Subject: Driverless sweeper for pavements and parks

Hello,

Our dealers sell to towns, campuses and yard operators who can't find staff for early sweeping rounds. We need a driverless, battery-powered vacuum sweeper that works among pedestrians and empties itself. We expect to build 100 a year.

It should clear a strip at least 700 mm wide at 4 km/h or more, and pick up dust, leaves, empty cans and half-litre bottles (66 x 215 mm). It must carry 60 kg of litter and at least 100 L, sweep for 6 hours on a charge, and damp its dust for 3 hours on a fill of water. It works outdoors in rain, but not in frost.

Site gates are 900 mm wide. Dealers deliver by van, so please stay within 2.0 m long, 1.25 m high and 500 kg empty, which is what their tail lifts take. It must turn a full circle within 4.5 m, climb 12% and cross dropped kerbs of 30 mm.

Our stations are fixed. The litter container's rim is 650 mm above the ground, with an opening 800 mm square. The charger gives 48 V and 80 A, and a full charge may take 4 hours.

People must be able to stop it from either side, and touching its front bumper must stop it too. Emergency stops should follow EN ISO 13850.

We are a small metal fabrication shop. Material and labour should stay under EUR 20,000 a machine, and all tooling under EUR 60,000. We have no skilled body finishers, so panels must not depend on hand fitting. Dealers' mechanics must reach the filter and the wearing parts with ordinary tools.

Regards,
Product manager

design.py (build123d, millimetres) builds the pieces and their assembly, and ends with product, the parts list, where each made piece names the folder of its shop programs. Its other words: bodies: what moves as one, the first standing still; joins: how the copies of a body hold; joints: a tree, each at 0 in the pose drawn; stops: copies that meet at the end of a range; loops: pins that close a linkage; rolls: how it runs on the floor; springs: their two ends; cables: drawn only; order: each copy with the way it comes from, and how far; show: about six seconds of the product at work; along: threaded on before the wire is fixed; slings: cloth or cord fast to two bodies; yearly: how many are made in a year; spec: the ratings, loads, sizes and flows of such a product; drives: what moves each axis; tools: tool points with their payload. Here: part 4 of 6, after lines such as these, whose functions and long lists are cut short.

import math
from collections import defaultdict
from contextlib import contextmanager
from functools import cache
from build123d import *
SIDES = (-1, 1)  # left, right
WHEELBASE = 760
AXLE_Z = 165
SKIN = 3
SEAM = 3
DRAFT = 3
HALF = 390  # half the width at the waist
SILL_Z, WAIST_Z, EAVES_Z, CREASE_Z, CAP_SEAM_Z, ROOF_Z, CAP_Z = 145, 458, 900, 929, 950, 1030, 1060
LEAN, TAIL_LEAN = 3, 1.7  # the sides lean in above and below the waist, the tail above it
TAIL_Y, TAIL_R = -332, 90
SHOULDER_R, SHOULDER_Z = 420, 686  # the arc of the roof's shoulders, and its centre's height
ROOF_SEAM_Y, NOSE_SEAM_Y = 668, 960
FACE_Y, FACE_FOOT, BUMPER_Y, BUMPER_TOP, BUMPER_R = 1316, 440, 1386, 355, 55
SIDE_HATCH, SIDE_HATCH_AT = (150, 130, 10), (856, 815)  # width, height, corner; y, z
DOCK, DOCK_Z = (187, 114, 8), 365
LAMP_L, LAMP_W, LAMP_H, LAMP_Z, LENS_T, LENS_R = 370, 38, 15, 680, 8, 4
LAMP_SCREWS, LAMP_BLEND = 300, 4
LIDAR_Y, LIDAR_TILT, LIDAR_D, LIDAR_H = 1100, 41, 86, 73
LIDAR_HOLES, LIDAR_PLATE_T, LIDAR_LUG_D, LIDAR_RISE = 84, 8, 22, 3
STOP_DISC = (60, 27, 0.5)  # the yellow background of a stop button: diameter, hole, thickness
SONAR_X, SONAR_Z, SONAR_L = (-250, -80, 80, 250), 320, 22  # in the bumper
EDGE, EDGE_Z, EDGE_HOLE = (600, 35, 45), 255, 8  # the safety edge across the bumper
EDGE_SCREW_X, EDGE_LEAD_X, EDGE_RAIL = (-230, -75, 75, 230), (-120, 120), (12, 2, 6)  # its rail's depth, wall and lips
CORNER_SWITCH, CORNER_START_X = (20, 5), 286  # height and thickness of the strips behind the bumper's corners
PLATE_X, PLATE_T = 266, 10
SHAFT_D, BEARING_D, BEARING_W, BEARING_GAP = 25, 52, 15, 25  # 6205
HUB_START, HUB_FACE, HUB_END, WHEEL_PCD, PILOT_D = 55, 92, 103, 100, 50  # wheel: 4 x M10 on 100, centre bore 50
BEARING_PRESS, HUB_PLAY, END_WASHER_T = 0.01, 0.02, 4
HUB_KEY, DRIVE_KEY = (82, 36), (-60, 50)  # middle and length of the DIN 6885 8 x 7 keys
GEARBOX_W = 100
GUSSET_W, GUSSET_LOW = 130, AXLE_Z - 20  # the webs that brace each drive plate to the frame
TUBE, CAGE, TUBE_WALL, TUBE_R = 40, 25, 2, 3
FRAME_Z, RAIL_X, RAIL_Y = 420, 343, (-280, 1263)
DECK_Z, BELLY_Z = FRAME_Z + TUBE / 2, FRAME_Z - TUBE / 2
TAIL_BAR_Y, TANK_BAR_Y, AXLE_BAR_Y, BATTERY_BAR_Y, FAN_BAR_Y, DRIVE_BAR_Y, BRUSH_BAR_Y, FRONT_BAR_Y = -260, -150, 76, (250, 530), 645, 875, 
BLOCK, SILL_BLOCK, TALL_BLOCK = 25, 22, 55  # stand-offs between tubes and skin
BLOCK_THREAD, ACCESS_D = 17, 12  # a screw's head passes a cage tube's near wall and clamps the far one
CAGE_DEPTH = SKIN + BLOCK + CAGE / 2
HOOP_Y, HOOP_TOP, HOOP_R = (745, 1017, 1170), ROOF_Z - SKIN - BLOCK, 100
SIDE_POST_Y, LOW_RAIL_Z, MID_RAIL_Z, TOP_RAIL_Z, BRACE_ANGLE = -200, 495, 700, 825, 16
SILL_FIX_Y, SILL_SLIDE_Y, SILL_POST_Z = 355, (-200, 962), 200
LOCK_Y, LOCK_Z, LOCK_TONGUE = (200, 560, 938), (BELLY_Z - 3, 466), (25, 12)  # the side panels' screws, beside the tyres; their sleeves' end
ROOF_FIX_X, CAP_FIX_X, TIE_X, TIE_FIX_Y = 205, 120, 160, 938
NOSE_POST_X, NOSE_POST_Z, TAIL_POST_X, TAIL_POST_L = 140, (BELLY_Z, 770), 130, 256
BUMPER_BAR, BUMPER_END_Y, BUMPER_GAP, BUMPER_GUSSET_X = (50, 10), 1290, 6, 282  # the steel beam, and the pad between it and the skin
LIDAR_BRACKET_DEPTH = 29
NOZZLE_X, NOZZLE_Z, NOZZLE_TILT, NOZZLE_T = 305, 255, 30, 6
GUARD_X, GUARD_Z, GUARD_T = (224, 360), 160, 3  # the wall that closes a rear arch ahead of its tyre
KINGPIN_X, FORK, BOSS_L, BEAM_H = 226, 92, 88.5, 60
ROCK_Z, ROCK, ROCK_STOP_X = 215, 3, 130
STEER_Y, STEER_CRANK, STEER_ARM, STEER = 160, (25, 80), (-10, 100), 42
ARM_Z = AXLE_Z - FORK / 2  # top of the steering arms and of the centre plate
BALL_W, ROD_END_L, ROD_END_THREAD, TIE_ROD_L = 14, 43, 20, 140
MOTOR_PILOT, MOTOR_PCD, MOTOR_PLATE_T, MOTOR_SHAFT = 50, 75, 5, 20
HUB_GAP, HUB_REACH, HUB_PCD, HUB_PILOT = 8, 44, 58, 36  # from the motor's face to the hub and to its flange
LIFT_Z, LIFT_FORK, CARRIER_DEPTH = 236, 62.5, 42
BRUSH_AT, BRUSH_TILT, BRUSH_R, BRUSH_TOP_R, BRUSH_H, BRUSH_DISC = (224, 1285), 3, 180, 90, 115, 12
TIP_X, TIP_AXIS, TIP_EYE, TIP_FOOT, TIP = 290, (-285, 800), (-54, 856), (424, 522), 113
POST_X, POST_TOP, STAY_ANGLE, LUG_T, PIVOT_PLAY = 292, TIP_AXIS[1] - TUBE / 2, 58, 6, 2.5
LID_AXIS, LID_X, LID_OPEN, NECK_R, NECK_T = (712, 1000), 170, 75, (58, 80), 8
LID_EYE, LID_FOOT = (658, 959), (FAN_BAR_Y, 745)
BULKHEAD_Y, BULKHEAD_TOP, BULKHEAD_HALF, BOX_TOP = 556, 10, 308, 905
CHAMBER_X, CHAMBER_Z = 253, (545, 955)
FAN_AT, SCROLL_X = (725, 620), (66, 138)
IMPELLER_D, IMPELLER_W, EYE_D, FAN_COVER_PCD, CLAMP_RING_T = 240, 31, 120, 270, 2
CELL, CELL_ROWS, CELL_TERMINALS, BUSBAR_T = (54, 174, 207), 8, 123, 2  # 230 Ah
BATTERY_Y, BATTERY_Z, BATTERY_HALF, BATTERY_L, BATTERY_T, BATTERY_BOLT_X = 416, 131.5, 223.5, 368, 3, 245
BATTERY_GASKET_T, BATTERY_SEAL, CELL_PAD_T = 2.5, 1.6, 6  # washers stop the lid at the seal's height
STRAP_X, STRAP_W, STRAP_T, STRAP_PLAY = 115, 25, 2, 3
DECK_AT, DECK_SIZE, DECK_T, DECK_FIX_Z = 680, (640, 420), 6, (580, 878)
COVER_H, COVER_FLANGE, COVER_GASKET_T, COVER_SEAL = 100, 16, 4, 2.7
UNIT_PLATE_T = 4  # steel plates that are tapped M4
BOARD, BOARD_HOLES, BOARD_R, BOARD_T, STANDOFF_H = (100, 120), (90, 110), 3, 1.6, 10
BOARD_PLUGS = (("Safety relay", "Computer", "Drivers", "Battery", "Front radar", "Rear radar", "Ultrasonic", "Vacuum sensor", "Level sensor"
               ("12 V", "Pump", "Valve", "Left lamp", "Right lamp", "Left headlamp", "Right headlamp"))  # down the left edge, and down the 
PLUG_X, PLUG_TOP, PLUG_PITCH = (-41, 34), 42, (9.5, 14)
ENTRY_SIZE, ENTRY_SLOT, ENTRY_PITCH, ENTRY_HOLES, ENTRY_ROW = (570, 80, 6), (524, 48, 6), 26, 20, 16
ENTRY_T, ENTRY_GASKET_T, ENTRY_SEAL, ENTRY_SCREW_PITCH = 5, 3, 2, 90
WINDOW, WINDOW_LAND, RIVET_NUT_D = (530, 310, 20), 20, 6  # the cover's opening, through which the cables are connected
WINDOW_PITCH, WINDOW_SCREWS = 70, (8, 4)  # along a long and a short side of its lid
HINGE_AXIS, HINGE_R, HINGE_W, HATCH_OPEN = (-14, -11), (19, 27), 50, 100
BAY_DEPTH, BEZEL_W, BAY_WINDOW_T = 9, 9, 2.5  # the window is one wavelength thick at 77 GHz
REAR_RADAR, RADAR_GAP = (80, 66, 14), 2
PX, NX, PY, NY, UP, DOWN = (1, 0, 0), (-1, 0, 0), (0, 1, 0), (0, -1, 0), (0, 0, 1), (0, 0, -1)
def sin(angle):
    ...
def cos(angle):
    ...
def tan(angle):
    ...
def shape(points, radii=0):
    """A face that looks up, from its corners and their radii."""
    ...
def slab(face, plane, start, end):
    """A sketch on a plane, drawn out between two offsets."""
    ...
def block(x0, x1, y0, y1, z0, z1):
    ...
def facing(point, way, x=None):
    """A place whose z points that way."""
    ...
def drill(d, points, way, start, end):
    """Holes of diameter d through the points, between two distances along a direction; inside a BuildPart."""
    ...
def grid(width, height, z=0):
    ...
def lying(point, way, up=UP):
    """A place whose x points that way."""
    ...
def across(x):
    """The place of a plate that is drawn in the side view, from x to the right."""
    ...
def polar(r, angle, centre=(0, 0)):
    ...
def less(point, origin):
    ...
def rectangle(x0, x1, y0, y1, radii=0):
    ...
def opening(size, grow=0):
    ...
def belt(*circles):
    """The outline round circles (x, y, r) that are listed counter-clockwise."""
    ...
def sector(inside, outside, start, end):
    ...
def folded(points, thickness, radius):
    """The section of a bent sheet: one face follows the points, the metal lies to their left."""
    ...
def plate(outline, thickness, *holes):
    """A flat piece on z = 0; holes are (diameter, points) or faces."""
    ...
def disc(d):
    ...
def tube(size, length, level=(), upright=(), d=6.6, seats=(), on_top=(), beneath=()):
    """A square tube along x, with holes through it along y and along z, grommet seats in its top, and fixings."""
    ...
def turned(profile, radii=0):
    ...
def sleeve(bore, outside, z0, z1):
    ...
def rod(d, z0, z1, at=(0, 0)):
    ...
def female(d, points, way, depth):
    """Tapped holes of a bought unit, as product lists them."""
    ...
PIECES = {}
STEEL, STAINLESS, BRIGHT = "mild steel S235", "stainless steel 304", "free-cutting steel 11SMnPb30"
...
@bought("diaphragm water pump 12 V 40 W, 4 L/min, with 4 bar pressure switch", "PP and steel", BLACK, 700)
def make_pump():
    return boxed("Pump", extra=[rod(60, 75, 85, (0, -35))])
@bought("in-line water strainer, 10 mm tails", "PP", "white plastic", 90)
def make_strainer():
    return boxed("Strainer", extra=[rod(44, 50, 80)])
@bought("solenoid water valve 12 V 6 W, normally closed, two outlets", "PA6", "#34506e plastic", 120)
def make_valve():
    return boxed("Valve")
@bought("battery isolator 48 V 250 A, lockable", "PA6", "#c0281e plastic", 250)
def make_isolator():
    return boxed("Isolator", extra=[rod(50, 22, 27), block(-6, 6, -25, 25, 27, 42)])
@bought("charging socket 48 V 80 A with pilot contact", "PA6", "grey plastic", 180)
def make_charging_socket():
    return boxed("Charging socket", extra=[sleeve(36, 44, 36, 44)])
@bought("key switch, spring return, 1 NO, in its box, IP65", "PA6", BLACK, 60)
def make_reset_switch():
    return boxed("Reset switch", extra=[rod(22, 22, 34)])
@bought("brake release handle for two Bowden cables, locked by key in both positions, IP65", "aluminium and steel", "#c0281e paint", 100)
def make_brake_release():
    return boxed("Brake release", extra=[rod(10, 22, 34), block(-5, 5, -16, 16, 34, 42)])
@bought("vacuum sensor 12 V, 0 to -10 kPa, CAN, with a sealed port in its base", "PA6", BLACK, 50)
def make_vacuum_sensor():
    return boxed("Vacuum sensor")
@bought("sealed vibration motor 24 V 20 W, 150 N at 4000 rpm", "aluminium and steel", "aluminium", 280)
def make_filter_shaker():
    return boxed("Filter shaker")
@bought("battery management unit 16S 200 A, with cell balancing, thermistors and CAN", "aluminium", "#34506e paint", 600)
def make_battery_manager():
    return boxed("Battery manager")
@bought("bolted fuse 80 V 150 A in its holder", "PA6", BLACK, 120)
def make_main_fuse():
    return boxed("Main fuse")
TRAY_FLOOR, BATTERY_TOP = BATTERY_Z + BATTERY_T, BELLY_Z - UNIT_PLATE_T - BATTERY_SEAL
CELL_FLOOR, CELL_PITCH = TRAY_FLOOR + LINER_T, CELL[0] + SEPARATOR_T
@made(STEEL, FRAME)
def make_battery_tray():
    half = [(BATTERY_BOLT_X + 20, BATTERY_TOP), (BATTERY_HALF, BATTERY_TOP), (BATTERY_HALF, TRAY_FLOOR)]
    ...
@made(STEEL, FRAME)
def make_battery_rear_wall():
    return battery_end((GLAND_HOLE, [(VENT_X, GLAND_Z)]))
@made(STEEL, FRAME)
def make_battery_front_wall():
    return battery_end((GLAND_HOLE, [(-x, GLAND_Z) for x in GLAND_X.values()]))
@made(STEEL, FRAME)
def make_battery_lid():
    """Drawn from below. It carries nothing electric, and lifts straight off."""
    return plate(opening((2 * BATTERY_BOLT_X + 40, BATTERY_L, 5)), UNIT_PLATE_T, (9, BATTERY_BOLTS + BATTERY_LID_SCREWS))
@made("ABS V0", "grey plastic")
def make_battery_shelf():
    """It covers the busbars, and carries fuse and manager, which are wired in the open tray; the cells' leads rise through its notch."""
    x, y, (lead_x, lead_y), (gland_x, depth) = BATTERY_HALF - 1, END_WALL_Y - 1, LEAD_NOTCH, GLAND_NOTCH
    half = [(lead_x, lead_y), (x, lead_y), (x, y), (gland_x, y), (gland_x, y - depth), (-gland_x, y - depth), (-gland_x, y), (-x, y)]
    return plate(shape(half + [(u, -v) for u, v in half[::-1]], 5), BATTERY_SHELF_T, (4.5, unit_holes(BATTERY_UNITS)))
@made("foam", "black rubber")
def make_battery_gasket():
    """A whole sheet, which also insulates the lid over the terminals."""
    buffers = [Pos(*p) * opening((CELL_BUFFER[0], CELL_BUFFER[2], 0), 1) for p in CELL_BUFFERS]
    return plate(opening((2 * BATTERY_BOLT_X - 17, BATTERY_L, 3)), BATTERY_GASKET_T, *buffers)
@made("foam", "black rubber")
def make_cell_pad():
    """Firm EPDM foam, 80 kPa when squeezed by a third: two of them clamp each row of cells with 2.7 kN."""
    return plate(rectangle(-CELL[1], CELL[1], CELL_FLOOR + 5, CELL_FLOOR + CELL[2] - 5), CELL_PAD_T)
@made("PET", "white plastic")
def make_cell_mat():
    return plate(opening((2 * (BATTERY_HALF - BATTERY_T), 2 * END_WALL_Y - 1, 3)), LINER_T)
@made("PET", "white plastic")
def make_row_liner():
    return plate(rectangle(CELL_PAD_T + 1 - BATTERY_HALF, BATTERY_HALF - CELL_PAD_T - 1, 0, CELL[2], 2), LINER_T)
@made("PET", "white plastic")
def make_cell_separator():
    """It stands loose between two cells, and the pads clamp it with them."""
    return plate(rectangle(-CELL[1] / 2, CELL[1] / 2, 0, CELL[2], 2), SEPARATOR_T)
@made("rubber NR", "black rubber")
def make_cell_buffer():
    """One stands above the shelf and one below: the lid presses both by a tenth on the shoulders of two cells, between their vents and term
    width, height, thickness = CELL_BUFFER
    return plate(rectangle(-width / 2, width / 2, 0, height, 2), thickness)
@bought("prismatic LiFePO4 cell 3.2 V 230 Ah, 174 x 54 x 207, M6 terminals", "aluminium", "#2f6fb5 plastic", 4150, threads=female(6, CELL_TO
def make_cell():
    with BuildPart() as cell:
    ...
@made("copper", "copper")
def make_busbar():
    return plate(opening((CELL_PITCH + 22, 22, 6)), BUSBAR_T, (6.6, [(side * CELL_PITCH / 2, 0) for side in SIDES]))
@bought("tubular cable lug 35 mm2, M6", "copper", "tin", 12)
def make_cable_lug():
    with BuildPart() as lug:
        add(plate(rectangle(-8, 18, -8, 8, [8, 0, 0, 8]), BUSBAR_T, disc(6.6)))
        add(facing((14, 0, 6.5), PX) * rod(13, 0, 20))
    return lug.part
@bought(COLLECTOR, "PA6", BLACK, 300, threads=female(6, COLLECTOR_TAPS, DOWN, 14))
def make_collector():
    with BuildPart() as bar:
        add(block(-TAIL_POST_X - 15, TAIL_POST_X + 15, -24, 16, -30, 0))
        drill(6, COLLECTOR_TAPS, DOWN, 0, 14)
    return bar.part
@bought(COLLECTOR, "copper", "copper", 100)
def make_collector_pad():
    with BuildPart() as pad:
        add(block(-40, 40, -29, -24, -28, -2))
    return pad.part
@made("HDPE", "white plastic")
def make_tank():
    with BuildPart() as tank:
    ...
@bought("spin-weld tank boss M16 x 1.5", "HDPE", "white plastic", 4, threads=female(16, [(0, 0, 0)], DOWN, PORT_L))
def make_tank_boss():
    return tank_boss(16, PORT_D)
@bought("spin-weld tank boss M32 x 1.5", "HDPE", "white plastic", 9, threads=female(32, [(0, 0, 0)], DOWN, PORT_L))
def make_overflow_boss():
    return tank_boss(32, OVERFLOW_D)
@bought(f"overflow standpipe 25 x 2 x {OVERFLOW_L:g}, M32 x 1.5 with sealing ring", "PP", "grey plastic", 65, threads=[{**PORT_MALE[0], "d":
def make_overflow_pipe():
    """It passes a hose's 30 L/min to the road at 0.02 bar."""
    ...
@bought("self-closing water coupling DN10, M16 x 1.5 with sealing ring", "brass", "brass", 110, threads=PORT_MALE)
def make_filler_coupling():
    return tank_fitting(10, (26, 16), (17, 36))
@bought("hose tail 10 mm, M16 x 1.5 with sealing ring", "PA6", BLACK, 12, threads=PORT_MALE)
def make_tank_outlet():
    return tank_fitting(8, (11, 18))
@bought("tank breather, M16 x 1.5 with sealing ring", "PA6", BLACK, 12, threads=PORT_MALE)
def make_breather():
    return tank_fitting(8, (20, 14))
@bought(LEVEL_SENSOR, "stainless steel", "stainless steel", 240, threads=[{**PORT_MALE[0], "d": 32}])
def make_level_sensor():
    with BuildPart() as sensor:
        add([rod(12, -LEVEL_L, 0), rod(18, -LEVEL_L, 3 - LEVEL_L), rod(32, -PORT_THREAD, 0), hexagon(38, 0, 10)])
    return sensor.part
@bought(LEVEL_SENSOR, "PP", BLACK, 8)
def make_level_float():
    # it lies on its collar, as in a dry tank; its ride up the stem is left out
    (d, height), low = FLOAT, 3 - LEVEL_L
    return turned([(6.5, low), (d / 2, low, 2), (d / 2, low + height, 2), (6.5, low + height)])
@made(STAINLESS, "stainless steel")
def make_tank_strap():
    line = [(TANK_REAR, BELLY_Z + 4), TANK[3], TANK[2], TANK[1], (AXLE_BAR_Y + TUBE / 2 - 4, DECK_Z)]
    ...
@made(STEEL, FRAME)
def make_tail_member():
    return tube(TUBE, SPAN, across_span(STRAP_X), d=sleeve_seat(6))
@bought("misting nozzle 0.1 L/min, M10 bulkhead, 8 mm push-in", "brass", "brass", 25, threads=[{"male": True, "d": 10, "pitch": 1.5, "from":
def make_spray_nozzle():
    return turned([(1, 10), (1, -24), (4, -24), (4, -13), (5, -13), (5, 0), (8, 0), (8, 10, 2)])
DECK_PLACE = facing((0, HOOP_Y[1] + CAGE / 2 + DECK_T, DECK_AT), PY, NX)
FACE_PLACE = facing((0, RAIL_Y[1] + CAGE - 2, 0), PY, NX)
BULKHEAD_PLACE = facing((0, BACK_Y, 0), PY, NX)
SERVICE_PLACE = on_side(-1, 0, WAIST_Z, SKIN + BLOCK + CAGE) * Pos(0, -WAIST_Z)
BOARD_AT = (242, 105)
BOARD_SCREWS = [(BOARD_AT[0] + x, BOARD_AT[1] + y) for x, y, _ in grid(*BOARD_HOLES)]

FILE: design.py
PLUGS = {name: (x, PLUG_TOP - k * pitch) for x, pitch, names in zip(PLUG_X, PLUG_PITCH, BOARD_PLUGS) for k, name in enumerate(names)}
COVER_SCREWS = [(x * (DECK_SIZE[0] - COVER_FLANGE) / 2, y * (DECK_SIZE[1] - COVER_FLANGE) / 2) for side in SIDES for x, y in [(side, v) for v in (-0.7, 0, 0.7)] + [(u, side) for u in (-0.75, -0.25, 0.25, 0.75)]]
DECK_SCREWS = [(side * leg_x(z), z - DECK_AT) for side in SIDES for z in DECK_FIX_Z]
ENTRY_SCREWS = [(side * (ENTRY_SIZE[0] / 2 - 8), 0) for side in SIDES] + [(k * ENTRY_SCREW_PITCH, side * (ENTRY_SIZE[1] / 2 - 8)) for side in SIDES for k in range(-3, 4)]
WINDOW_ROWS = [[(k - (count - 1) / 2) * WINDOW_PITCH for k in range(count)] for count in WINDOW_SCREWS]
WINDOW_NUTS = [(x, side * (WINDOW[1] + WINDOW_LAND) / 2) for side in SIDES for x in WINDOW_ROWS[0]] + [(side * (WINDOW[0] + WINDOW_LAND) / 2, y) for side in SIDES for y in WINDOW_ROWS[1]]


def entry_at(column, row):
    return (column - (ENTRY_HOLES - 1) / 2) * ENTRY_PITCH, row * ENTRY_ROW


@made("aluminium 5052-H32", "aluminium")
def make_electronics_deck():
    low, high = ((leg_x(DECK_AT + v) + 10, v) for v in (-DECK_SIZE[1] / 2, DECK_SIZE[1] / 2))
    return plate(shape([low, high, (-high[0], high[1]), (-low[0], low[1])], 8), DECK_T, opening(ENTRY_SLOT), (6.6, DECK_SCREWS), (4, unit_holes(DECK_UNITS) + COVER_SCREWS + ENTRY_SCREWS), (3, BOARD_SCREWS), (GLAND_HOLE, [BOARD_AT]))


@bought(f"cable entry plate {ENTRY_SIZE[0]} x {ENTRY_SIZE[1]} x {ENTRY_T}, 60 membrane seals to 13 mm, IP66", "PA6", "grey plastic", 260)
def make_cable_entry():
    """It lies on the deck's back; collars round its screws stop it at the seal's height."""
    # a rubber membrane in each hole grips its cable or stays shut; it is left out
    with BuildPart() as entry:
        add(plate(opening(ENTRY_SIZE), ENTRY_T, (13.5, [entry_at(k, row) for k in range(ENTRY_HOLES) for row in (-1, 0, 1)])))
        add([rod(8, -ENTRY_SEAL, 0, p) for p in ENTRY_SCREWS])
        drill(4.5, [(*p, 0) for p in ENTRY_SCREWS], UP, -ENTRY_SEAL, ENTRY_T)
    return entry.part


@made("foam", "black rubber")
def make_entry_gasket():
    """Closed-cell EPDM."""
    return plate(opening(ENTRY_SIZE), ENTRY_GASKET_T, opening(ENTRY_SLOT), (8.5, ENTRY_SCREWS))


def cover_body(wall):
    foot = (DECK_SIZE[0] - 2 * (COVER_FLANGE + wall), DECK_SIZE[1] - 2 * (COVER_FLANGE + wall), 20 - wall)
    with BuildPart() as body:
        extrude(opening(foot), COVER_H - wall, taper=DRAFT)
        fillet(body.faces().sort_by(Axis.Z)[-1].edges(), 12 - wall)
        add(slab(opening((DECK_SIZE[0] + 40, DECK_SIZE[1] + 40, 0)), Plane.XY, -10, SKIN - wall))
        fillet([e for e in body.edges() if abs(e.center().Z - SKIN + wall) < 0.01 and abs(e.center().X) < DECK_SIZE[0] / 2 and abs(e.center().Y) < DECK_SIZE[1] / 2], 2 + wall)
    return body.part


@made("ABS V0", "grey plastic")
def make_electronics_cover():
    with BuildPart() as cover:
        add(shell(cover_body, -DECK_SIZE[0] / 2, DECK_SIZE[0] / 2, -DECK_SIZE[1] / 2, DECK_SIZE[1] / 2, 0, FAR))
        drill(4.5, [(*p, 0) for p in COVER_SCREWS], UP, -1, 10)
        add(slab(opening(WINDOW), Plane.XY, COVER_H - 10, FAR), mode=Mode.SUBTRACT)
        drill(RIVET_NUT_D, [(*p, COVER_H) for p in WINDOW_NUTS], DOWN, -1, SKIN + 1)
    return cover.part


@bought("blind rivet nut M4 with a spacer head, for plastics", "aluminium", "aluminium", 1, threads=female(4, [(0, 0, COVER_SEAL)], DOWN, COVER_SEAL + 8))
def make_rivet_nut():
    # the bulge that it forms behind the wall is left out
    return turned([(2, -8), (RIVET_NUT_D / 2, -8, 0.4), (RIVET_NUT_D / 2, 0), (4.5, 0), (4.5, COVER_SEAL), (2, COVER_SEAL)])


@made("foam", "black rubber")
def make_window_gasket():
    return plate(opening(WINDOW, WINDOW_LAND), COVER_GASKET_T, opening(WINDOW), (9.5, WINDOW_NUTS))


@made("aluminium 5052-H32", "aluminium")
def make_window_lid():
    """It passes between the cover and the front hoop, so the deck stays in the cage for wiring and service."""
    return plate(opening(WINDOW, WINDOW_LAND), SKIN, (4.5, WINDOW_NUTS))


@made("foam", "black rubber")
def make_cover_gasket():
    return plate(opening((*DECK_SIZE, 2)), COVER_GASKET_T, opening((*DECK_SIZE, 34), -COVER_FLANGE), (4.5, COVER_SCREWS))


@made("FR4", "green plastic")
def make_controller_board():
    return plate(opening((*BOARD, BOARD_R)), BOARD_T, (3.2, grid(*BOARD_HOLES)))


@bought("hexagon standoff M3 x 10, male and female, brass", "brass", "brass", 2, threads=[{"male": True, "d": 3, "pitch": 0.5, "from": [0, 0, 0], "to": [0, 0, -6]}, *female(3, [(0, 0, STANDOFF_H)], DOWN, 7)])
def make_board_standoff():
    with BuildPart() as standoff:
        add([hexagon(5.5, 0, STANDOFF_H), rod(3, -6, 0)])
        drill(3, [(0, 0, STANDOFF_H)], DOWN, 0, 7)
    return standoff.part


@made(STEEL, FRAME)
def make_sensor_plate():
    """A driver reaches the service lid's lower screws through it."""
    half = NOSE_POST_X - CAGE / 2
    access = [(x, DECK_AT + y) for x, y in WINDOW_NUTS if abs(x) < half and y < 0]
    return plate(rectangle(-half, half, DECK_Z + 10, NOSE_POST_Z[1] - 20), UNIT_PLATE_T, (4, unit_holes(FACE_UNITS)), (ACCESS_D, access))


@made(STEEL, FRAME)
def make_service_plate():
    """The cables reach its units from behind."""
    z, ways = SIDE_HATCH_AT[1], [(UNITS[name][0] - 14, [(-UNITS[name][3], UNITS[name][4])]) for name in SERVICE_UNITS]
    return plate(rectangle(-HOOP_Y[1] - 6, -HOOP_Y[0] + 6, z - 68, z + 68), UNIT_PLATE_T, (4, [(-u, v) for u, v, _ in unit_holes(SERVICE_UNITS)]), *ways)


def puck(d, height):
    with BuildPart() as dome:
        add(turned([(0, 0), (d / 2, 0), (d / 2, height, 8), (0, height)]))
        drill(6, [(0, 0, 0)], UP, 0, 17)
    return dome.part


@bought("GNSS antenna, multiband, 5 V, with M6 boss", "ABS", "white plastic", 150, threads=female(6, [(0, 0, 0)], UP, 17))
def make_antenna():
    return puck(68, 26)


@bought("4G antenna, 2 x 2 MIMO, 700 to 2700 MHz, needs no ground plane, with M6 boss", "ABS", BLACK, 140, threads=female(6, [(0, 0, 0)], UP, 17))
def make_mobile_antenna():
    """It stands on the middle hoop, above all metal and under the plastic cap."""
    return puck(80, 40)


@made(STEEL, FRAME)
def make_roof_tie():
    return tube(CAGE, SHORT_RAIL_Y[1] - SHORT_RAIL_Y[0], on_top=[TIE_FIX_Y - SHORT_RAIL_Y[0]])


# ---- Lidars: z is the axis, from the shoulder's untapered skin
LIDAR, LIDAR_FOOT = "360 degree 3D lidar, 64 lines, 12 V 16 W, Ethernet", LIDAR_RISE + LIDAR_PLATE_T
LIDAR_BASE_H, LIDAR_CAP_H, LIDAR_FINS = 24, 19, 24
LIDAR_TAPS, LUG_TOP, LUG_SEAT = grid(42, 42), LIDAR_PLATE_T + 3, 5
LIDAR_SPACER = [(3.3, -LIDAR_BRACKET_DEPTH, 0.3), (7, -LIDAR_BRACKET_DEPTH, 0.5), (7, LIDAR_RISE - 5), (LIDAR_LUG_D / 2, LIDAR_RISE - 5, 0.5), (LIDAR_LUG_D / 2, LIDAR_RISE), (3.3, LIDAR_RISE)]


@bought(LIDAR, "aluminium", "aluminium", 170, threads=female(4, LIDAR_TAPS, UP, 8))
def make_lidar_base():
    with BuildPart() as base:
        add(rod(LIDAR_D - 12, 0, LIDAR_BASE_H))
        with PolarLocations(0, LIDAR_FINS):
            add(slab(shape([(30, 0), (LIDAR_D / 2 + 1, 0), (LIDAR_D / 2 - 3, LIDAR_BASE_H), (30, LIDAR_BASE_H)]), Plane.XZ, -2, 2))
        drill(4, LIDAR_TAPS, UP, 0, 8)
    return base.part


@bought(LIDAR, "PC", BLACK, 200)
def make_lidar_window():
    return turned([(0, LIDAR_BASE_H), (LIDAR_D / 2 - 3, LIDAR_BASE_H), (LIDAR_D / 2 - 4, LIDAR_H - LIDAR_CAP_H), (0, LIDAR_H - LIDAR_CAP_H)])


@bought(LIDAR, "aluminium", "aluminium", 90)
def make_lidar_cap():
    low = LIDAR_H - LIDAR_CAP_H
    with BuildPart() as cap:
        add(turned([(0, low), (LIDAR_D / 2 - 3, low), (LIDAR_D / 2 - 3, low + 9), (12, LIDAR_H - 2), (0, LIDAR_H - 2)]))
        with PolarLocations(0, LIDAR_FINS):
            add(slab(shape([(14, low + 1), (LIDAR_D / 2, low + 1), (LIDAR_D / 2, LIDAR_H), (14, LIDAR_H)]), Plane.XZ, -1.5, 1.5))
    return cap.part


def lidar_plate_face():
    with BuildSketch() as outline:
        Rectangle(LIDAR_HOLES + 8, LIDAR_HOLES + 8)
        with Locations(*LIDAR_SCREWS):
            Circle(LIDAR_LUG_D / 2)
        fillet(outline.vertices().filter_by(lambda v: abs(max(abs(v.X), abs(v.Y)) - LIDAR_HOLES / 2 - 4) < 0.01), 14)
    return outline.face()


@made("aluminium 6061-T6", "aluminium")
def make_lidar_plate():
    with BuildPart() as mount:
        add(slab(lidar_plate_face(), Plane.XY, 0, LIDAR_PLATE_T))
        add([rod(LIDAR_LUG_D - 2, LIDAR_PLATE_T, LUG_TOP, p[:2]) for p in LIDAR_SCREWS])
        drill(6.6, LIDAR_SCREWS, UP, 0, LUG_TOP)
        drill(11, LIDAR_SCREWS, UP, LUG_SEAT, LUG_TOP)
        drill(4.5, LIDAR_TAPS, UP, 0, LUG_TOP)
    return mount.part


@made("aluminium 6061-T6", "aluminium")
def make_lidar_spacer():
    return turned(LIDAR_SPACER)


HOOD_W, HOOD_Y = 46, (-134, -LIDAR_D / 2 - 2)


def cable_hood_body(wall):
    back, front = HOOD_Y
    side = [(front + 20, -20), (front + 20, LIDAR_FOOT + 25 - wall), (back + 34, LIDAR_FOOT + 25 - wall), (back + wall, 6), (back + wall, -20)]
    with BuildPart() as body:
        add(slab(shape(side, [0, 0, 45 - wall, 14 - wall, 0]), Plane.YZ, wall - HOOD_W / 2, HOOD_W / 2 - wall))
        fillet([e for f in body.faces().filter_by(Plane.YZ) for e in f.edges() if e.center().Z > -19 and e.center().Y < front + 19], 10 - wall)
    return body.part


@made("PA12", BLACK)
def make_cable_hood():
    """It is glued on the lidar plate's rear edge, and stands 0.5 clear of the tapering shoulder."""
    fall = math.degrees(math.atan(tan(DRAFT) * sin(LIDAR_TILT)))
    with BuildPart() as hood:
        add(shell(cable_hood_body, -FAR, FAR, -FAR, HOOD_Y[1], -FAR, FAR))
        add(block(-FAR, FAR, -LIDAR_HOLES / 2 - 4, FAR, -FAR, LIDAR_FOOT), mode=Mode.SUBTRACT)
        add(Pos(0, NOSE_SEAM_Y - LIDAR_Y, 0.7) * Rot(-fall, 0, 0) * facing((0, 0, -SHOULDER_R), PY) * rod(2 * SHOULDER_R, -20, 200), mode=Mode.SUBTRACT)
    return hood.part


# ---- Stop buttons and lamps
STOP = "emergency stop button 22 mm, 36 mm head, pull release, 2 NC, IP67"
STOP_NUT = -SKIN - 0.3


@bought(f"yellow background disc {STOP_DISC[0]} x {STOP_DISC[2]} for a stop button, hole {STOP_DISC[1]}, self-adhesive polyester", "polyester", "yellow plastic", 1.6)
def make_stop_disc():
    """It follows the shoulder's curve, and lies round the button's collar, which seals on the skin."""
    outside, hole, thickness = STOP_DISC
    shoulder = facing((0, 0, -SHOULDER_R), PY)
    with BuildPart() as background:
        add(sleeve(hole, outside, -5, 5))
        add(shoulder * rod(2 * (SHOULDER_R + thickness), -outside, outside), mode=Mode.INTERSECT)
        add(shoulder * rod(2 * SHOULDER_R, -outside, outside), mode=Mode.SUBTRACT)
    return background.part


@bought(STOP, "PA6", "#c0281e plastic", 25, threads=[{"male": True, "d": 22, "pitch": 1.5, "from": [0, 0, 0], "to": [0, 0, -12]}])
def make_stop_button():
    return turned([(0, -12), (11, -12), (11, 0), (13, 0), (13, 11), (10, 11), (10, 19), (18, 19), (18, 22), (10, 27), (0, 27)], [0] * 8 + [3, 12, 0])

@bought(STOP, "PA6", "grey plastic", 30, threads=female(22, [(0, 0, STOP_NUT)], DOWN, 10))
def make_stop_contacts():
    with BuildPart() as contacts:
        add([rod(29, -15, STOP_NUT), slab(opening((30, 38, 3)), Plane.XY, -47, -15)])
        drill(22, [(0, 0, STOP_NUT)], DOWN, 0, 10)
    return contacts.part


@bought("LED headlamp 12 V 5 W, M22 x 1.5 body", "aluminium and PC", "white plastic", 45, threads=[{"male": True, "d": 22, "pitch": 1.5, "from": [0, 0, 0], "to": [0, 0, -28]}])
def make_headlamp():
    return turned([(0, -28), (11, -28, 1), (11, 0), (16, 0), (16, 3, 1.5), (0, 3)])


@bought("panel nut M22 x 1.5, 30 across flats", "brass", "brass", 14, threads=[{"male": False, "d": 22, "pitch": 1.5, "from": [0, 0, 0], "to": [0, 0, 5]}])
def make_headlamp_nut():
    with BuildPart() as nut:
        add(hexagon(30, 0, 5))
        add(rod(22, 0, 5), mode=Mode.SUBTRACT)
    return nut.part


@bought("ultrasonic sensor 9 to 32 V, 0.05 to 3 m, CAN, IP67, M22 x 1.5 body", "PBT", BLACK, 30, threads=[{"male": True, "d": 22, "pitch": 1.5, "from": [0, 0, 0], "to": [0, 0, -SONAR_L]}])
def make_ultrasonic_sensor():
    return turned([(0, -SONAR_L), (11, -SONAR_L, 1), (11, 0), (14, 0), (14, 2, 1), (0, 2)])


def edge_holes():
    return (6.6, [(x, 0) for x in EDGE_SCREW_X]), (EDGE_HOLE, [(x, 0) for x in EDGE_LEAD_X])


@bought(f"C rail {EDGE[1]} x {EDGE_RAIL[0]} x {EDGE[0]} for a safety edge, drilled", "aluminium", "aluminium", 200)
def make_edge_rail():
    (length, height, _), (depth, wall, lip) = EDGE, EDGE_RAIL
    with BuildPart() as rail:
        add(plate(opening((length, height, 0)), depth, *edge_holes()))
        add([block(-length, length, inset - height / 2, height / 2 - inset, wall, top) for inset, top in ((wall, depth - wall), (lip, depth))], mode=Mode.SUBTRACT)
    return rail.part


EDGE_FOOT = 6.5


@bought(f"safety edge {EDGE[0]} x {EDGE[1]} x {EDGE[2]}, EPDM, two channels, 30 of overtravel, with a snap foot and a lead at each end", "rubber", "black rubber", 350)
def make_safety_edge():
    (length, height, depth), (rail, wall, lip) = EDGE, EDGE_RAIL
    neck = height / 2 - lip
    half = [(neck, EDGE_FOOT), (neck + 1.5, rail - wall - 1), (neck + 1.5, rail - wall), (neck, rail - wall), (neck, rail), (height / 2, rail), (height / 2, depth)]
    radii = [0] * 6 + [height / 2]
    with BuildPart() as edge:
        add(slab(shape(half + [(-y, z) for y, z in half[::-1]], radii + radii[::-1]), Plane.YZ, -length / 2, length / 2))
    return edge.part


@bought(f"safety switch strip {CORNER_SWITCH[0]} x {CORNER_SWITCH[1]} x 130, two channels, trips at 1 mm and 30 N, self-adhesive", "rubber", "yellow plastic", 20)
def make_corner_switch():
    """It wraps the beam's corner 1 behind the skin, which is free there and gives when it is touched."""
    height, thickness = CORNER_SWITCH
    end, corner = bumper_line(BUMPER_DEPTH - thickness)[:2]
    with BuildPart() as strip:
        add(slab(folded([end, corner, (CORNER_START_X, corner[1])], thickness, BUMPER_R - BUMPER_DEPTH), Plane.XY, -height / 2, height / 2))
    return strip.part


LAMP = (LAMP_W, LAMP_L, 16)
LAMP_FIXINGS = [(0, side * LAMP_SCREWS / 2, 0) for side in SIDES]
LAMP_FLOOR, LAMP_BAR = 3.5, (12, 280, 1)


@made("PA12", "dark grey plastic")
def make_lamp_housing():
    """Its foot blends into the corner of the shell."""
    corner = facing((0, 0, -TAIL_R), PY)
    with BuildPart() as housing:
        add([corner * rod(2 * TAIL_R + 2, -LAMP_L, LAMP_L), slab(opening(LAMP), Plane.XY, -5, LAMP_H - LENS_T)])
        fillet([e for e in housing.edges() if abs(e.center().Y) < LAMP_L / 2 + 1 and abs(math.hypot((e @ 0.5).X, (e @ 0.5).Z + TAIL_R) - TAIL_R - 1) < 0.01 and (e @ 0.5).Z > -5], LAMP_BLEND)
        add(slab(opening(LAMP, LAMP_BLEND - 0.5), Plane.XY, -10, LAMP_H), mode=Mode.INTERSECT)
        add(corner * rod(2 * TAIL_R, -LAMP_L, LAMP_L), mode=Mode.SUBTRACT)
        add(slab(opening(LAMP_BAR, 2), Plane.XY, LAMP_FLOOR, LAMP_H), mode=Mode.SUBTRACT)
        drill(2.2, LAMP_FIXINGS, UP, -1, LAMP_H)
        drill(8, [(0, 0, 0)], UP, -1, LAMP_H)
    return housing.part


@bought("amber LED bar 12 V 6 W, 280 x 12", "FR4", "white plastic", 20)
def make_lamp_bar():
    return plate(opening(LAMP_BAR), 3)


@made("acrylic", "#ff6a00 plastic")
def make_lamp_lens():
    with BuildPart() as lens:
        add(plate(opening(LAMP, -2), LENS_T))
        fillet(lens.faces().sort_by(Axis.Z)[-1].edges(), LENS_R)
    return lens.part


# ---- Rear sensor bay: z points out of the panel
BAY_SCREWS = [(x * (DOCK[0] - BEZEL_W - 1) / 2, y * (DOCK[1] - BEZEL_W - 1) / 2) for x, y in ((-1, 0), (1, 0), *[(x, y) for x in (-0.88, -0.3, 0.3, 0.88) for y in SIDES])]
BAY_SEAT, RADAR_SCREWS = -BAY_DEPTH - BAY_WINDOW_T, [(side * (REAR_RADAR[0] / 2 + 7), 0, 0) for side in SIDES]
BAY_FLOOR, BAY_WALL, BAY_RIB, BAY_LEAD = BAY_SEAT - RADAR_GAP - REAR_RADAR[2], 3, 9, (68, 22)


@made("PA12", BLACK)
def make_sensor_bay():
    """The radar stands on its back wall, with nothing but the window before it."""
    width, height, _ = DOCK
    with BuildPart() as bay:
        add(slab(rectangle(-width / 2 - 10, width / 2 + 10, -height / 2 - 2, height / 2 + 10, 6), Plane.XY, BAY_SEAT - 10, -SKIN))
        add(slab(opening((width, height, 15), BAY_WALL - 11), Plane.XY, BAY_FLOOR - BAY_WALL, BAY_SEAT))
        add([rod(9, BAY_FLOOR - BAY_RIB, BAY_FLOOR, p[:2]) for p in RADAR_SCREWS])
        add([slab(opening(DOCK), Plane.XY, BAY_SEAT, 0), slab(opening((width, height, 15), -11), Plane.XY, BAY_FLOOR, 0)], mode=Mode.SUBTRACT)
        drill(2.2, [(*p, 0) for p in BAY_SCREWS], DOWN, 0, 10 - BAY_SEAT)
        drill(2.2, RADAR_SCREWS, DOWN, 0, BAY_RIB - BAY_FLOOR)
        drill(12, [(*BAY_LEAD, BAY_FLOOR)], DOWN, 0, BAY_WALL)
    return bay.part


@made("acrylic", "#101010 plastic")
def make_bay_window():
    return plate(opening(DOCK, -0.4), BAY_WINDOW_T, (3.2, BAY_SCREWS))


@made("aluminium 5052-H32", "black paint")
def make_bay_bezel():
    return plate(opening(DOCK, -0.4), 2, opening((*DOCK[:2], BEZEL_W + 4), -BEZEL_W - 1), (3.2, BAY_SCREWS))


@bought("77 GHz parking radar 12 V 3 W, CAN", "PBT", BLACK, 90)
def make_rear_radar():
    """It stands on z = 0 and looks along z."""
    width, length, height = REAR_RADAR
    with BuildPart() as radar:
        add([plate(opening((width + 26, 24, 4)), 2, (3.2, RADAR_SCREWS)), slab(opening((width, length, 5)), Plane.XY, 0, height)])
    return radar.part


# ---- Hatch hinge and latch: the origin lies on the opening's edge, x points into the opening, z out
HINGE_SPOKE = -85


@made("PA12", BLACK)
def make_hinge_arm():
    """Its spoke stops on the opening's inner edge."""
    end, corner = HINGE_SPOKE + HATCH_OPEN, less((0, -SKIN), HINGE_AXIS)
    half = corner[1] * cos(end) - corner[0] * sin(end)
    neck = sector(*HINGE_R, HINGE_SPOKE, 30) + belt((0, 0, half), (*polar(sum(HINGE_R) / 2, HINGE_SPOKE), half)) + disc(10) - disc(4.6)
    with BuildPart() as arm:
        add(slab((Pos(*HINGE_AXIS) * neck & rectangle(-50, 50, -50, -SKIN)).face(), Plane.XZ, -HINGE_W / 2, HINGE_W / 2))
        add(block(SEAM + 2, 32, -HINGE_W / 2, HINGE_W / 2, -2 * SKIN, -SKIN))
    return arm.part


HINGE_PIN_L, SEAT_T = HINGE_W + 10, 1.5


@made(STAINLESS, "stainless steel")
def make_hinge_seat():
    (x, z), half = HINGE_AXIS, HINGE_W / 2 + 0.3 + SEAT_T
    with BuildPart() as seat:
        add(slab(folded([(half, z - 6), (half, -SKIN), (-half, -SKIN), (-half, z - 6)], SEAT_T, SEAT_T), Plane.YZ, x - 22, x + 6))
        drill(4, [(x, 0, z)], PY, -HINGE_PIN_L, HINGE_PIN_L)
    return seat.part


@bought(f"slotted spring pin ISO 8752, 4 x {HINGE_PIN_L}, stainless", "stainless spring steel 301", "stainless steel", 3.7)
def make_hinge_pin():
    # drawn as it sits, with its slot closed; free, it is 4.4 across
    return turned([(1.2, 0), (2.02, 0, 0.3), (2.02, HINGE_PIN_L, 0.3), (1.2, HINGE_PIN_L)])


LATCH = "magnetic touch latch 4 kg, self-adhesive"


@bought(LATCH, "ABS and ferrite", BLACK, 22)
def make_hatch_latch():
    with BuildPart() as latch:
        add([block(-16, -2, -20, 20, -18, -SKIN), block(-2, 24, -10, 10, -18, -8), rod(12, -8, -SKIN - 1, (14, 0))])
    return latch.part


@bought("self-adhesive strike disc 16 x 1", "steel", ZINC, 2)
def make_hatch_strike():
    return turned([(0, -1), (8, -1), (8, 0), (0, 0)])


# ---- Putting it together: each put places copies, and enters them in their body, their joins and the order
PLACES, BODIES, JOINS, ORDER, SCREWS = defaultdict(list), defaultdict(list, frame=[]), [], [[]], {}
JOINTS, LOOPS, STOPS, DRIVES, SPRINGS = [], [], [], [], []
HERE, FLIP, CLEAR, IN_CAGE = Location(), Rot(180, 0, 0), 600, CAGE - TUBE_WALL


def xyz(vector):
    return [round(v, 4) + 0 for v in Vector(vector)]


def axis_of(place, local=UP):
    return (place * Pos(local)).position - place.position


def listed(name, places, body="frame"):
    copies = []
    for place in [places] if isinstance(places, Location) else places:
        PLACES[name].append(place)
        copies.append(f"{name}-{len(PLACES[name])}")
    BODIES[body] += copies
    return copies


def step(copies, way, travel=None):
    """way: where they come from; a list is a path outward from their place."""
    ORDER[-1].append({"put": copies, **({"path": [xyz(move) for move in way]} if isinstance(way, list) else {"from": xyz(Vector(way).normalized()), "travel": travel or CLEAR})})


def put(name, places, way=None, body="frame", travel=None, **joins):
    copies = listed(name, places, body)
    JOINS.extend([copy, other, kind] for kind, others in joins.items() for copy in copies for other in others)
    step(copies, way or axis_of(PLACES[name][-1]), travel)
    return copies


@contextmanager
def group(name, way, travel=None):
    ORDER.append([])
    yield
    steps = ORDER.pop()
    ORDER[-1].append({"group": name, "steps": steps})
    step(["@" + name], way, travel)


def backed_out(place, distance, then):
    """A way out along a place's axis and then aside; then is given for the right, and mirrored on the left."""
    return [axis_of(place) * distance, (then[0] * math.copysign(1, place.position.X), *then[1:])]

def screws(standard, d, length, places, body="frame", then=None, sunk=0):
    """Those without a lock nut go in with threadlocker, except in plastics. sunk: how deep the head's seat lies in a tube."""
    size = f"{'' if standard == 'TAPPING' else 'M'}{d}x{length}"
    name = f"{SCREW_NAMES[standard]} {size}"
    PIECES[name], SCREWS[name] = {"bought": f"{standard} {size}"}, (standard, d, length)
    if not then:
        return put(name, places, body=body, travel=length + sunk + 2)
    return [put(name, place, backed_out(place, length + sunk + 2, then), body)[0] for place in places]


def at(place, points, z=0, flip=False):
    return [place * Pos(p[0], p[1], z) * (FLIP if flip else HERE) for p in points]


def joint(name, on, place, moves=None, kind="hinge", **more):
    JOINTS.append({"name": name, "type": kind, "on": on, "moves": moves or name, "at": xyz(place.position), "axis": xyz(axis_of(place)), **more})


def loop(first, second, place):
    LOOPS.append({"between": [first, second], "at": xyz(place.position), "axis": xyz(axis_of(place))})


def drive(name, by, rated, peak, speed, **more):
    DRIVES.append({"joint": name, "by": by, "rated": rated, "peak": peak, "speed": speed, **more})


def pin(name, kind, middle, body="frame", then=None, clip_then=None):
    """A pin through a fork about a place, and its clip."""
    d, grip = PINS[kind]
    head = middle * Pos(0, 0, grip / 2 - 0.25)
    put(name, head, backed_out(head, grip + 6, then) if then else None, body, grip + 6)
    clip = head * Pos(0, 0, -grip - CLIPS[d][1] + 0.02)
    if d == 10:
        put("Retaining clip", clip, backed_out(clip * Rot(0, -90, 0), 14, clip_then) if clip_then else axis_of(clip, NX), body, 14)
    else:
        put("Circlip", clip, axis_of(clip, DOWN), body, 6)


def bushes(name, middle, width, seat, body, travel=30):
    for end in (HERE, FLIP):
        put(name, middle * end * Pos(0, 0, width / 2), body=body, travel=travel, press=seat)


def hand(side):
    return "left" if side < 0 else "right"


def both(x):
    return [side * x for side in SIDES]


def cross(name, y, rail):
    return put(name, lying((-SPAN / 2, y, FRAME_Z), PX), UP, weld=rail)


def upright(x, y, z):
    return lying((x, y, z), UP, PY)


def lift_place(x, y):
    return Pos(x, y, LIFT_Z)


def wheel_place(side, y):
    """Its x points up."""
    return facing((side * PLATE_X, y, AXLE_Z), (side, 0, 0), UP)


def lidar_place(side):
    return on_shoulder(side, LIDAR_Y, LIDAR_TILT)


LIFTS = {"left brush": lift_place(-BRUSH_AT[0], BRUSH_BAR_Y), "right brush": lift_place(BRUSH_AT[0], BRUSH_BAR_Y), "mouth": lift_place(0, FRONT_BAR_Y) * Rot(0, 0, 180)}  # the mouth trails, so that an edge lifts it


def weld_frame():
    rails = put("Side rail", [lying((side * RAIL_X, RAIL_Y[0], FRAME_Z), PY) for side in SIDES], UP)
    bars = {y: cross(name, y, rails) for name, y in (("Battery member", BATTERY_BAR_Y[1]), ("Tail member", TAIL_BAR_Y), ("Cross member", TANK_BAR_Y), ("Cross member", -AXLE_BAR_Y), ("Strap member", AXLE_BAR_Y),
            ("Battery member", BATTERY_BAR_Y[0]), ("Fan member", FAN_BAR_Y), ("Cross member", DRIVE_BAR_Y), ("Cross member", BRUSH_BAR_Y), ("Front member", FRONT_BAR_Y))}
    for y, xs, screw in [(FAN_BAR_Y, FAN_FOOT_X, "Large"), (AXLE_BAR_Y, both(STRAP_X), "Small"), (FRONT_BAR_Y, both(BRUSH_AT[0]), "Small")] + [(y, both(BATTERY_BOLT_X), "Large") for y in BATTERY_BAR_Y]:
        put(screw + " sleeve", [Pos(x, y, FRAME_Z) for x in xs], weld=bars[y])
    put("Small sleeve", [facing((x, TAIL_BAR_Y, FRAME_Z), NY) for x in both(STRAP_X)], weld=bars[TAIL_BAR_Y])
    plates = put("Drive plate", [across(x) * Pos(WHEELBASE, AXLE_Z) for x in (-PLATE_X, PLATE_X - PLATE_T)], DOWN, weld=bars[FAN_BAR_Y] + bars[DRIVE_BAR_Y])
    for side, cheek in zip(SIDES, plates):
        for y, bar in zip(GUSSET_Y, (FAN_BAR_Y, DRIVE_BAR_Y)):
            put("Drive gusset", facing((side * DRIVE_SPAN / 2, y, 0), (0, side, 0), (-side, 0, 0)) * Pos(0, 0, -LUG_T / 2), DOWN, weld=[cheek] + bars[bar])
    put("Drive tie", Pos(-DRIVE_SPAN / 2, FAN_BAR_Y, GUSSET_LOW + TUBE / 2 + 4), DOWN, weld=plates)
    hangers = [put("Axle hanger", facing((0, side * FORK / 2, ROCK_Z), (0, side, 0), (-side, 0, 0)), DOWN, weld=bars[side * AXLE_BAR_Y])[0] for side in SIDES]
    stop_z = ROCK_Z - (ROCK_Z - AXLE_Z - BEAM_H / 2 - TUBE_R) / cos(ROCK) + (ROCK_STOP_X + TUBE / 2 - TUBE_R) * tan(ROCK) - TUBE_R + TUBE / 2
    put("Rock stop", [lying((side * ROCK_STOP_X, -FORK / 2, stop_z), PY) for side in SIDES], DOWN, weld=hangers)
    for name, place in LIFTS.items():
        put("Lift hanger", place, DOWN, weld=bars[place.position.Y])
    put("Tail post", [Location(DOCK_PLANE) * Pos(side * TAIL_POST_X, TAIL_POST_TOP, -TAIL_POST_DEPTH) * Rot(0, 0, -90) for side in SIDES], DOWN, weld=bars[TAIL_BAR_Y])
    posts = put("Nose post", [upright(side * NOSE_POST_X, RAIL_Y[1] + CAGE / 2, NOSE_POST_Z[0]) for side in SIDES], PY, weld=bars[FRONT_BAR_Y])
    put("Sensor plate", FACE_PLACE * Pos(0, 0, -UNIT_PLATE_T), PY, weld=posts)
    put("Nozzle bracket", [Pos(side * NOZZLE_X, 0, 0) for side in SIDES], PY, weld=bars[FRONT_BAR_Y])
    gussets = [put("Bumper gusset" if x else "Tow gusset", across(x - PLATE_T / 2), PY, weld=bars[FRONT_BAR_Y])[0] for x in (0, *both(BUMPER_GUSSET_X))]
    put("Bumper beam", Pos(0, 0, EDGE_Z), PY, weld=gussets)
    put("Actuator lug", [across(side * TIP_X - LUG_T / 2) * Pos(*TIP_FOOT) for side in SIDES], (0, -1, 1), weld=bars[BATTERY_BAR_Y[1]])
    post = put("Lid post", upright(-LID_X, LID_FOOT[0], DECK_Z), UP, weld=bars[FAN_BAR_Y])
    put("Fork plate", [across(x - LID_X) * Pos(*LID_FOOT) for x in (-CAGE / 2 - NECK_T, CAGE / 2)], UP, weld=post)
    hoops = [put(name, Pos(0, y, 0), UP, weld=rails) for name, y in zip(("Rear hoop", "Middle hoop", "Front hoop"), HOOP_Y)]
    put("Short sleeve", at(DECK_PLACE, DECK_SCREWS, -DECK_T - CAGE / 2), travel=2 * CAGE, weld=hoops[1])
    put("Roof tie", [lying((side * TIE_X, SHORT_RAIL_Y[0], HOOP_TOP - CAGE / 2), PY) for side in SIDES], UP, weld=hoops[0] + hoops[1])
    for side, rail in zip(SIDES, rails):
        out, slope = side_plane(side).z_dir, side_plane(side).y_dir
        for name, ys in (("Small sleeve", [SILL_FIX_Y]), ("Wide sleeve", SILL_SLIDE_Y)):
            put(name, [facing((side * RAIL_X, y, FRAME_Z), (side, 0, 0)) for y in ys], weld=[rail])
        put("Lock sleeve", [Pos(side * RAIL_X, y, sum(LOCK_Z) / 2) for y in LOCK_Y], weld=[rail])
        put("Sill post", lying((side * (sill_x(SILL_POST_Z) - CAGE / 2), SILL_FIX_Y, BELLY_Z), DOWN, (side, 0, 0)), DOWN, weld=[rail])
        guard = facing((0, BATTERY_BAR_Y[0] - TUBE / 2 - GUARD_T / 2, 0), (0, -side, 0), (side, 0, 0)) * Pos(0, 0, -GUARD_T / 2)
        put("Splash guard", guard, DOWN, weld=[rail] + bars[BATTERY_BAR_Y[0]])
        stile = put("Side post", lying((side * leg_x(FOOT_Z), SIDE_POST_Y, FOOT_Z), slope, out), UP, weld=[rail])
        for name, y, z, ends in (("Low rail", LONG_RAIL_Y[0], LOW_RAIL_Z, stile), ("Top rail", LONG_RAIL_Y[0], TOP_RAIL_Z, stile), ("Short rail", SHORT_RAIL_Y[0], LOW_RAIL_Z, hoops[1]), ("Short rail", SHORT_RAIL_Y[0], MID_RAIL_Z, hoops[1])):
            put(name, lying(on_side(side, y, z, CAGE_DEPTH).position, PY, out), out, weld=ends + hoops[0])
        middle, rising = on_side(side, sum(LONG_RAIL_Y) / 2, (LOW_RAIL_Z + TOP_RAIL_Z) / 2, CAGE_DEPTH).position, Vector(PY) * cos(BRACE_ANGLE) + slope * sin(BRACE_ANGLE)
        put("Side brace", lying(middle - rising * BRACE_L / 2, rising, out * side), out, weld=stile + hoops[0])
        post = put("Hopper post", upright(side * POST_X, TAIL_BAR_Y, DECK_Z), UP, weld=bars[TAIL_BAR_Y])
        put("Pivot boss", across(side * POST_X) * Pos(*TIP_AXIS), UP, weld=post)
        put("Post stay", across(side * POST_X) * Pos(-AXLE_BAR_Y, DECK_Z) * Rot(0, 0, 180 - STAY_ANGLE) * FLIP, (0, 1, 1), weld=post + bars[-AXLE_BAR_Y])
        put("Post gusset", Pos(side * (POST_X + TUBE / 2), RAIL_Y[0], POST_GUSSET_Z) * Rot(0, 90 - 90 * side, 0) * Pos(0, 0, -LUG_T / 2), NY, weld=post + stile)
        put("Lidar bracket", lidar_place(side) * Pos(0, 0, -LIDAR_BRACKET_DEPTH - LUG_T), weld=hoops[1] + hoops[2])
        put("Hinge lug", across(side * LID_X - HINGE_LUG_T / 2) * Pos(*LID_AXIS), NY, weld=hoops[0])
    put("Service plate", SERVICE_PLACE * Pos(0, 0, -UNIT_PLATE_T), PX, weld=hoops[0] + hoops[1])
    for k, side in enumerate(SIDES):
        bushes("Small bush", across(side * LID_X) * Pos(*LID_AXIS), HINGE_LUG_T, [f"Hinge lug-{k + 1}"], "frame")
        bushes("Large bush", across(side * POST_X) * Pos(*TIP_AXIS), TUBE, [f"Pivot boss-{k + 1}"], "frame", 17)


def sill_x(z):
    """Where the foot of a wedge block lies that meets a lower side panel at the height z."""
    return HALF - tan(LEAN) * (WAIST_Z - z) - SKIN / cos(LEAN) - SILL_BLOCK


def wheel_unit(side, y, on, name):
    place, driven = wheel_place(side, y), y > 0
    out, inward = axis_of(place), -axis_of(place)
    with group(name + " bearings", out):
        housing = put("Bearing housing", place, body=on)
        inner = []
        for z, way in zip(BEARING_Z[::-1], (out, inward)):
            if way is inward:
                put("Bearing spacer", place * Pos(0, 0, BEARING_W), way, name)
            rings = listed("Bearing outer ring", place * Pos(0, 0, z), on) + listed("Bearing inner ring", place * Pos(0, 0, z), name)
            step(rings, way)
            JOINS.append([rings[0], housing[0], "press"])
            inner.append(rings[1])
        put("Hub seal", place * Pos(0, 0, SEAL_Z + 7) * FLIP, out, on, press=housing)
        put("Drive shaft" if driven else "Stub shaft", place, inward, name, press=inner)
        if driven:  # keys are tapped into P9 seats, and drawn without their interference
            put("Drive key", place * key_place(DRIVE_KEY[0]), body=name, press=[f"Drive shaft-{len(PLACES['Drive shaft'])}"])
    shaft = BODIES[name][-2 if driven else -1]
    if driven:
        motor = listed("Drive gearmotor", place) + listed("Drive output", place, name)
        step(motor, [inward * (GEARBOX_W + 2), (0, 0, -500)])
        drive(name, motor, 107, 270, 480, brake=True)
    screws("ISO4762", 8, 35 if driven else 20, at(place, HOUSING_SCREWS, 10), on)
    put("Hub key", place * key_place(HUB_KEY[0]), body=name, travel=20, press=[shaft])
    put("Wheel hub", place, body=name)
    put("Wheel hub washer", place * Pos(0, 0, HUB_END), body=name)
    screws("ISO4017", 10, 20, [place * Pos(0, 0, HUB_END + END_WASHER_T)], name)
    joint(name, on, facing(place.position, NX))


def hub_on(place, body):
    down = -axis_of(place)
    put("Motor hub", place, down, body)
    put("Motor hub washer", place * Pos(0, 0, -HUB_REACH - 2) * FLIP, body=body)
    screws("ISO4762", 8, 20, [place * Pos(0, 0, -HUB_REACH - 2 - END_WASHER_T) * FLIP], body)


def motor_on(case, output, place, on, body):
    unit = listed(case, place, on) + listed(output, place, body)
    step(unit, axis_of(place))
    screws("ISO4762", 6, 16, at(place, MOTOR_SCREWS, -MOTOR_PLATE_T, True), on)
    hub_on(place, body)
    return unit


def fit_rear_axle():
    axle, centre = "rear axle", Pos(0, STEER_Y, STEER_FACE)
    rock = facing((0, 0, ROCK_Z), NY)
    with group(axle, DOWN):
        beam = put("Axle beam", Pos(TUBE / 2 - KINGPIN_X, 0, AXLE_Z), body=axle)
        bosses = [(place, put("Axle boss", place, UP, axle, weld=beam)) for place in (rock, *[Pos(side * KINGPIN_X, 0, AXLE_Z) for side in SIDES])]
        put("Steering bracket", centre, PY, axle, weld=beam)
        locks = [put("Lock stop", place * Rot(0, 90 - 90 * side, 0) * Pos(0, 0, -PLATE_T / 2), PY, axle, weld=beam + boss)[0] for side, (place, boss) in zip(SIDES, bosses[1:])]
        for place, boss in bosses:
            bushes("Large bush", place, BOSS_L, boss, axle)
        motor = motor_on("Steering gearmotor", "Steering output", centre, axle, "steering")
        put("Centre plate", Pos(0, STEER_Y, ARM_Z - PLATE_T), DOWN, "steering")
        screws("ISO4762", 6, 20, at(centre, HUB_SCREWS, -HUB_REACH - PLATE_T, True), "steering")
        joint(axle, "frame", rock, range=[-ROCK, ROCK], holds_by="load")  # the ground turns it
        joint("steering", axle, centre, range=[-STEER, STEER])
        drive("steering", motor, 120, 240, 60, brake=True)
        for side, crank, lock in zip(SIDES, CRANK_PINS, locks):
            knuckle, tie, king = f"{hand(side)} knuckle", f"{hand(side)} tie rod", Pos(side * KINGPIN_X, 0, AXLE_Z)
            with group(knuckle, (side, 0, 0)):
                web = put("Knuckle plate", wheel_place(side, 0) * Pos(0, 0, -PLATE_T), body=knuckle)
                for name, z in (("Knuckle lug", 1), ("Steering arm", -1)):
                    put(name, king * Pos(0, 0, z * (FORK + PLATE_T) / 2) * Rot(0, 90 - 90 * side, 0) * Pos(0, 0, -PLATE_T / 2), (-side, 0, 0), knuckle, weld=web)
            pin("King pin", "king", king, knuckle)
            joint(knuckle, axle, king)
            STOPS.append({"joint": "steering", "at": -side * STEER, "between": web + [lock]})
            eyes = [Vector(crank[0], STEER_Y + crank[1], ARM_Z + 2 + BALL_W / 2), Vector(side * (KINGPIN_X + STEER_ARM[0]), STEER_ARM[1], ARM_Z + 2 + BALL_W / 2)]
            way, owners = (eyes[1] - eyes[0]).normalized(), ("steering", knuckle)
            ends = [lying(eye, way * k) for eye, k in zip(eyes, (1, -1))]
            for end, owner in zip(ends, owners):
                put("Washer", end * Pos(0, 0, -BALL_W / 2 - 2), [(0, 0, 20), axis_of(end, PX) * 90], owner)
            with group(tie, [(0, 0, 3), (side * 32, 0, 0), (0, 300, 0)]):
                put("Tie rod", facing((eyes[0] + eyes[1]) / 2 + way * TIE_ROD_L / 2, way), body=tie)
                for end, owner in zip(ends, owners):
                    put("Jam nut", end * facing((ROD_END_L, 0, 0), PX), axis_of(end, NX), tie)
                    step(listed("Rod end", end, tie) + listed("Rod end ball", end, owner), axis_of(end, NX))
            for end, owner in zip(ends, owners):
                put("Large lock nut", end * Pos(0, 0, BALL_W / 2), [(0, 0, 5), axis_of(end, PX) * 90], owner)
                screws("ISO4017", 10, 40, [end * Pos(0, 0, -BALL_W / 2 - 2 - PLATE_T) * FLIP], owner)
            joint(tie, "steering", ends[0])  # the rod ends are ball joints, taken as hinges since the linkage lies in one plane
            loop(tie, knuckle, ends[1])
            wheel_unit(side, 0, knuckle, f"{hand(side)} rear wheel")
    pin("King pin", "king", rock)
    STOPS.extend({"joint": axle, "at": side * ROCK, "between": [beam[0], f"Rock stop-{k + 1}"]} for k, side in enumerate(SIDES))


def fit_units(place, names, mirror=False, sheet=0, body="frame"):
    """On a sheet that is too thin to tap, the screws have nuts."""
    for name in names:
        spot, ears = place * Pos(-2 * UNITS[name][3] * mirror, 0) * unit_place(name), [(0, side * (UNITS[name][1] + EAR) / 2) for side in SIDES]
        put(name.removeprefix("Left ").removeprefix("Right ").capitalize(), spot, body=body)
        screws("ISO4762", 4, 16 if sheet > 2 else 12 if sheet else 8, at(spot, ears, EAR_T), body)
        if sheet:
            put("Unit lock nut", at(spot, ears, -sheet, True), body=body, travel=8)


def fit_air_box():
    side_view = Pos(*FAN_AT)
    with group("air box", [(0, 0, 2), (0, -300, 0), (0, 0, 700)]):
        wall = put("Bulkhead", HERE)
        middle = put("Middle wall", across(SCROLL_X[1]) * side_view, PY, weld=wall)
        put("Inlet ring", across(SCROLL_X[1] + WALL_T) * side_view, weld=middle)
        scroll = put("Scroll", HERE, NX, weld=middle)
        fan_wall = put("Fan wall", across(SCROLL_X[0] - FAN_PLATE_T) * side_view, NX, weld=wall + scroll)
        put("Fan foot", Pos(0, FAN_BAR_Y, DECK_Z), DOWN, weld=middle + fan_wall)
        wrap = put("Filter wrap", HERE, PX, weld=wall + middle)
        put("Filter wall", across(CHAMBER_X - UNIT_PLATE_T), weld=wall + wrap)
        fit_units(across(CHAMBER_X), ["Vacuum sensor"])
        fit_units(BULKHEAD_PLACE, WATER_UNITS, sheet=AIR_T)
        with group("fan", [(-100, 0, 0), (0, CLEAR, 0)]):
            put("Fan cover", FAN_PLACE * Pos(0, 0, -MOTOR_PLATE_T))
            motor = motor_on("Fan motor", "Fan rotor", FAN_PLACE, "frame", "fan")
            put("Impeller", FAN_PLACE * Pos(0, 0, -HUB_REACH), PX, "fan")
            put("Clamp ring", FAN_PLACE * Pos(0, 0, -HUB_REACH - 4 - CLAMP_RING_T), PX, "fan")
            screws("ISO4762", 6, 16, at(FAN_PLACE, HUB_SCREWS, -HUB_REACH - 4 - CLAMP_RING_T, True), "fan")
        screws("ISO4762", 6, 12, at(FAN_PLACE, FAN_COVER_SCREWS), then=(0, 20, 0))
        joint("fan", "frame", FAN_PLACE)
        drive("fan", motor, 1.76, 3.5, 39000)
        put("Duct collar", Location(WALL_PLANE) * Pos(0, 0, DUCT_COLLAR_AT), glue=wall)
        with group("duct", [SPOUT_WAY * 20, (-CLEAR, 0, 0)]):
            duct = put("Suction duct", HERE)
            put("Duct spout", facing(INLET, SPOUT_WAY, Vector(PX).cross(SPOUT_WAY)), -SPOUT_WAY, weld=duct)
            put("Duct stay", STAY_PLACE, NY, weld=duct)
        screws("ISO4762", 6, 12, [STAY_PLACE * facing(p, NX) for p in STAY_SCREWS])
    screws("ISO4762", 8, 50, [facing((x, FAN_BAR_Y, BELLY_Z), DOWN) for x in FAN_FOOT_X])
    put("Exhaust hood", Pos(0, 0, BOX_TOP), glue=scroll + middle + fan_wall)


def fit_gland(name, place, wall, body="frame"):
    put(name, place, body=body, travel=GLAND_THREAD + 2)
    put("Gland nut", place * Pos(0, 0, -wall) * FLIP, body=body, travel=GLAND_THREAD)


def cell_x(k):
    return ((CELL_ROWS - 1) / 2 - k) * CELL_PITCH


BATTERY_LID_PLACE = Pos(0, BATTERY_Y, BATTERY_TOP + BATTERY_SEAL) * Rot(0, 180, 0)
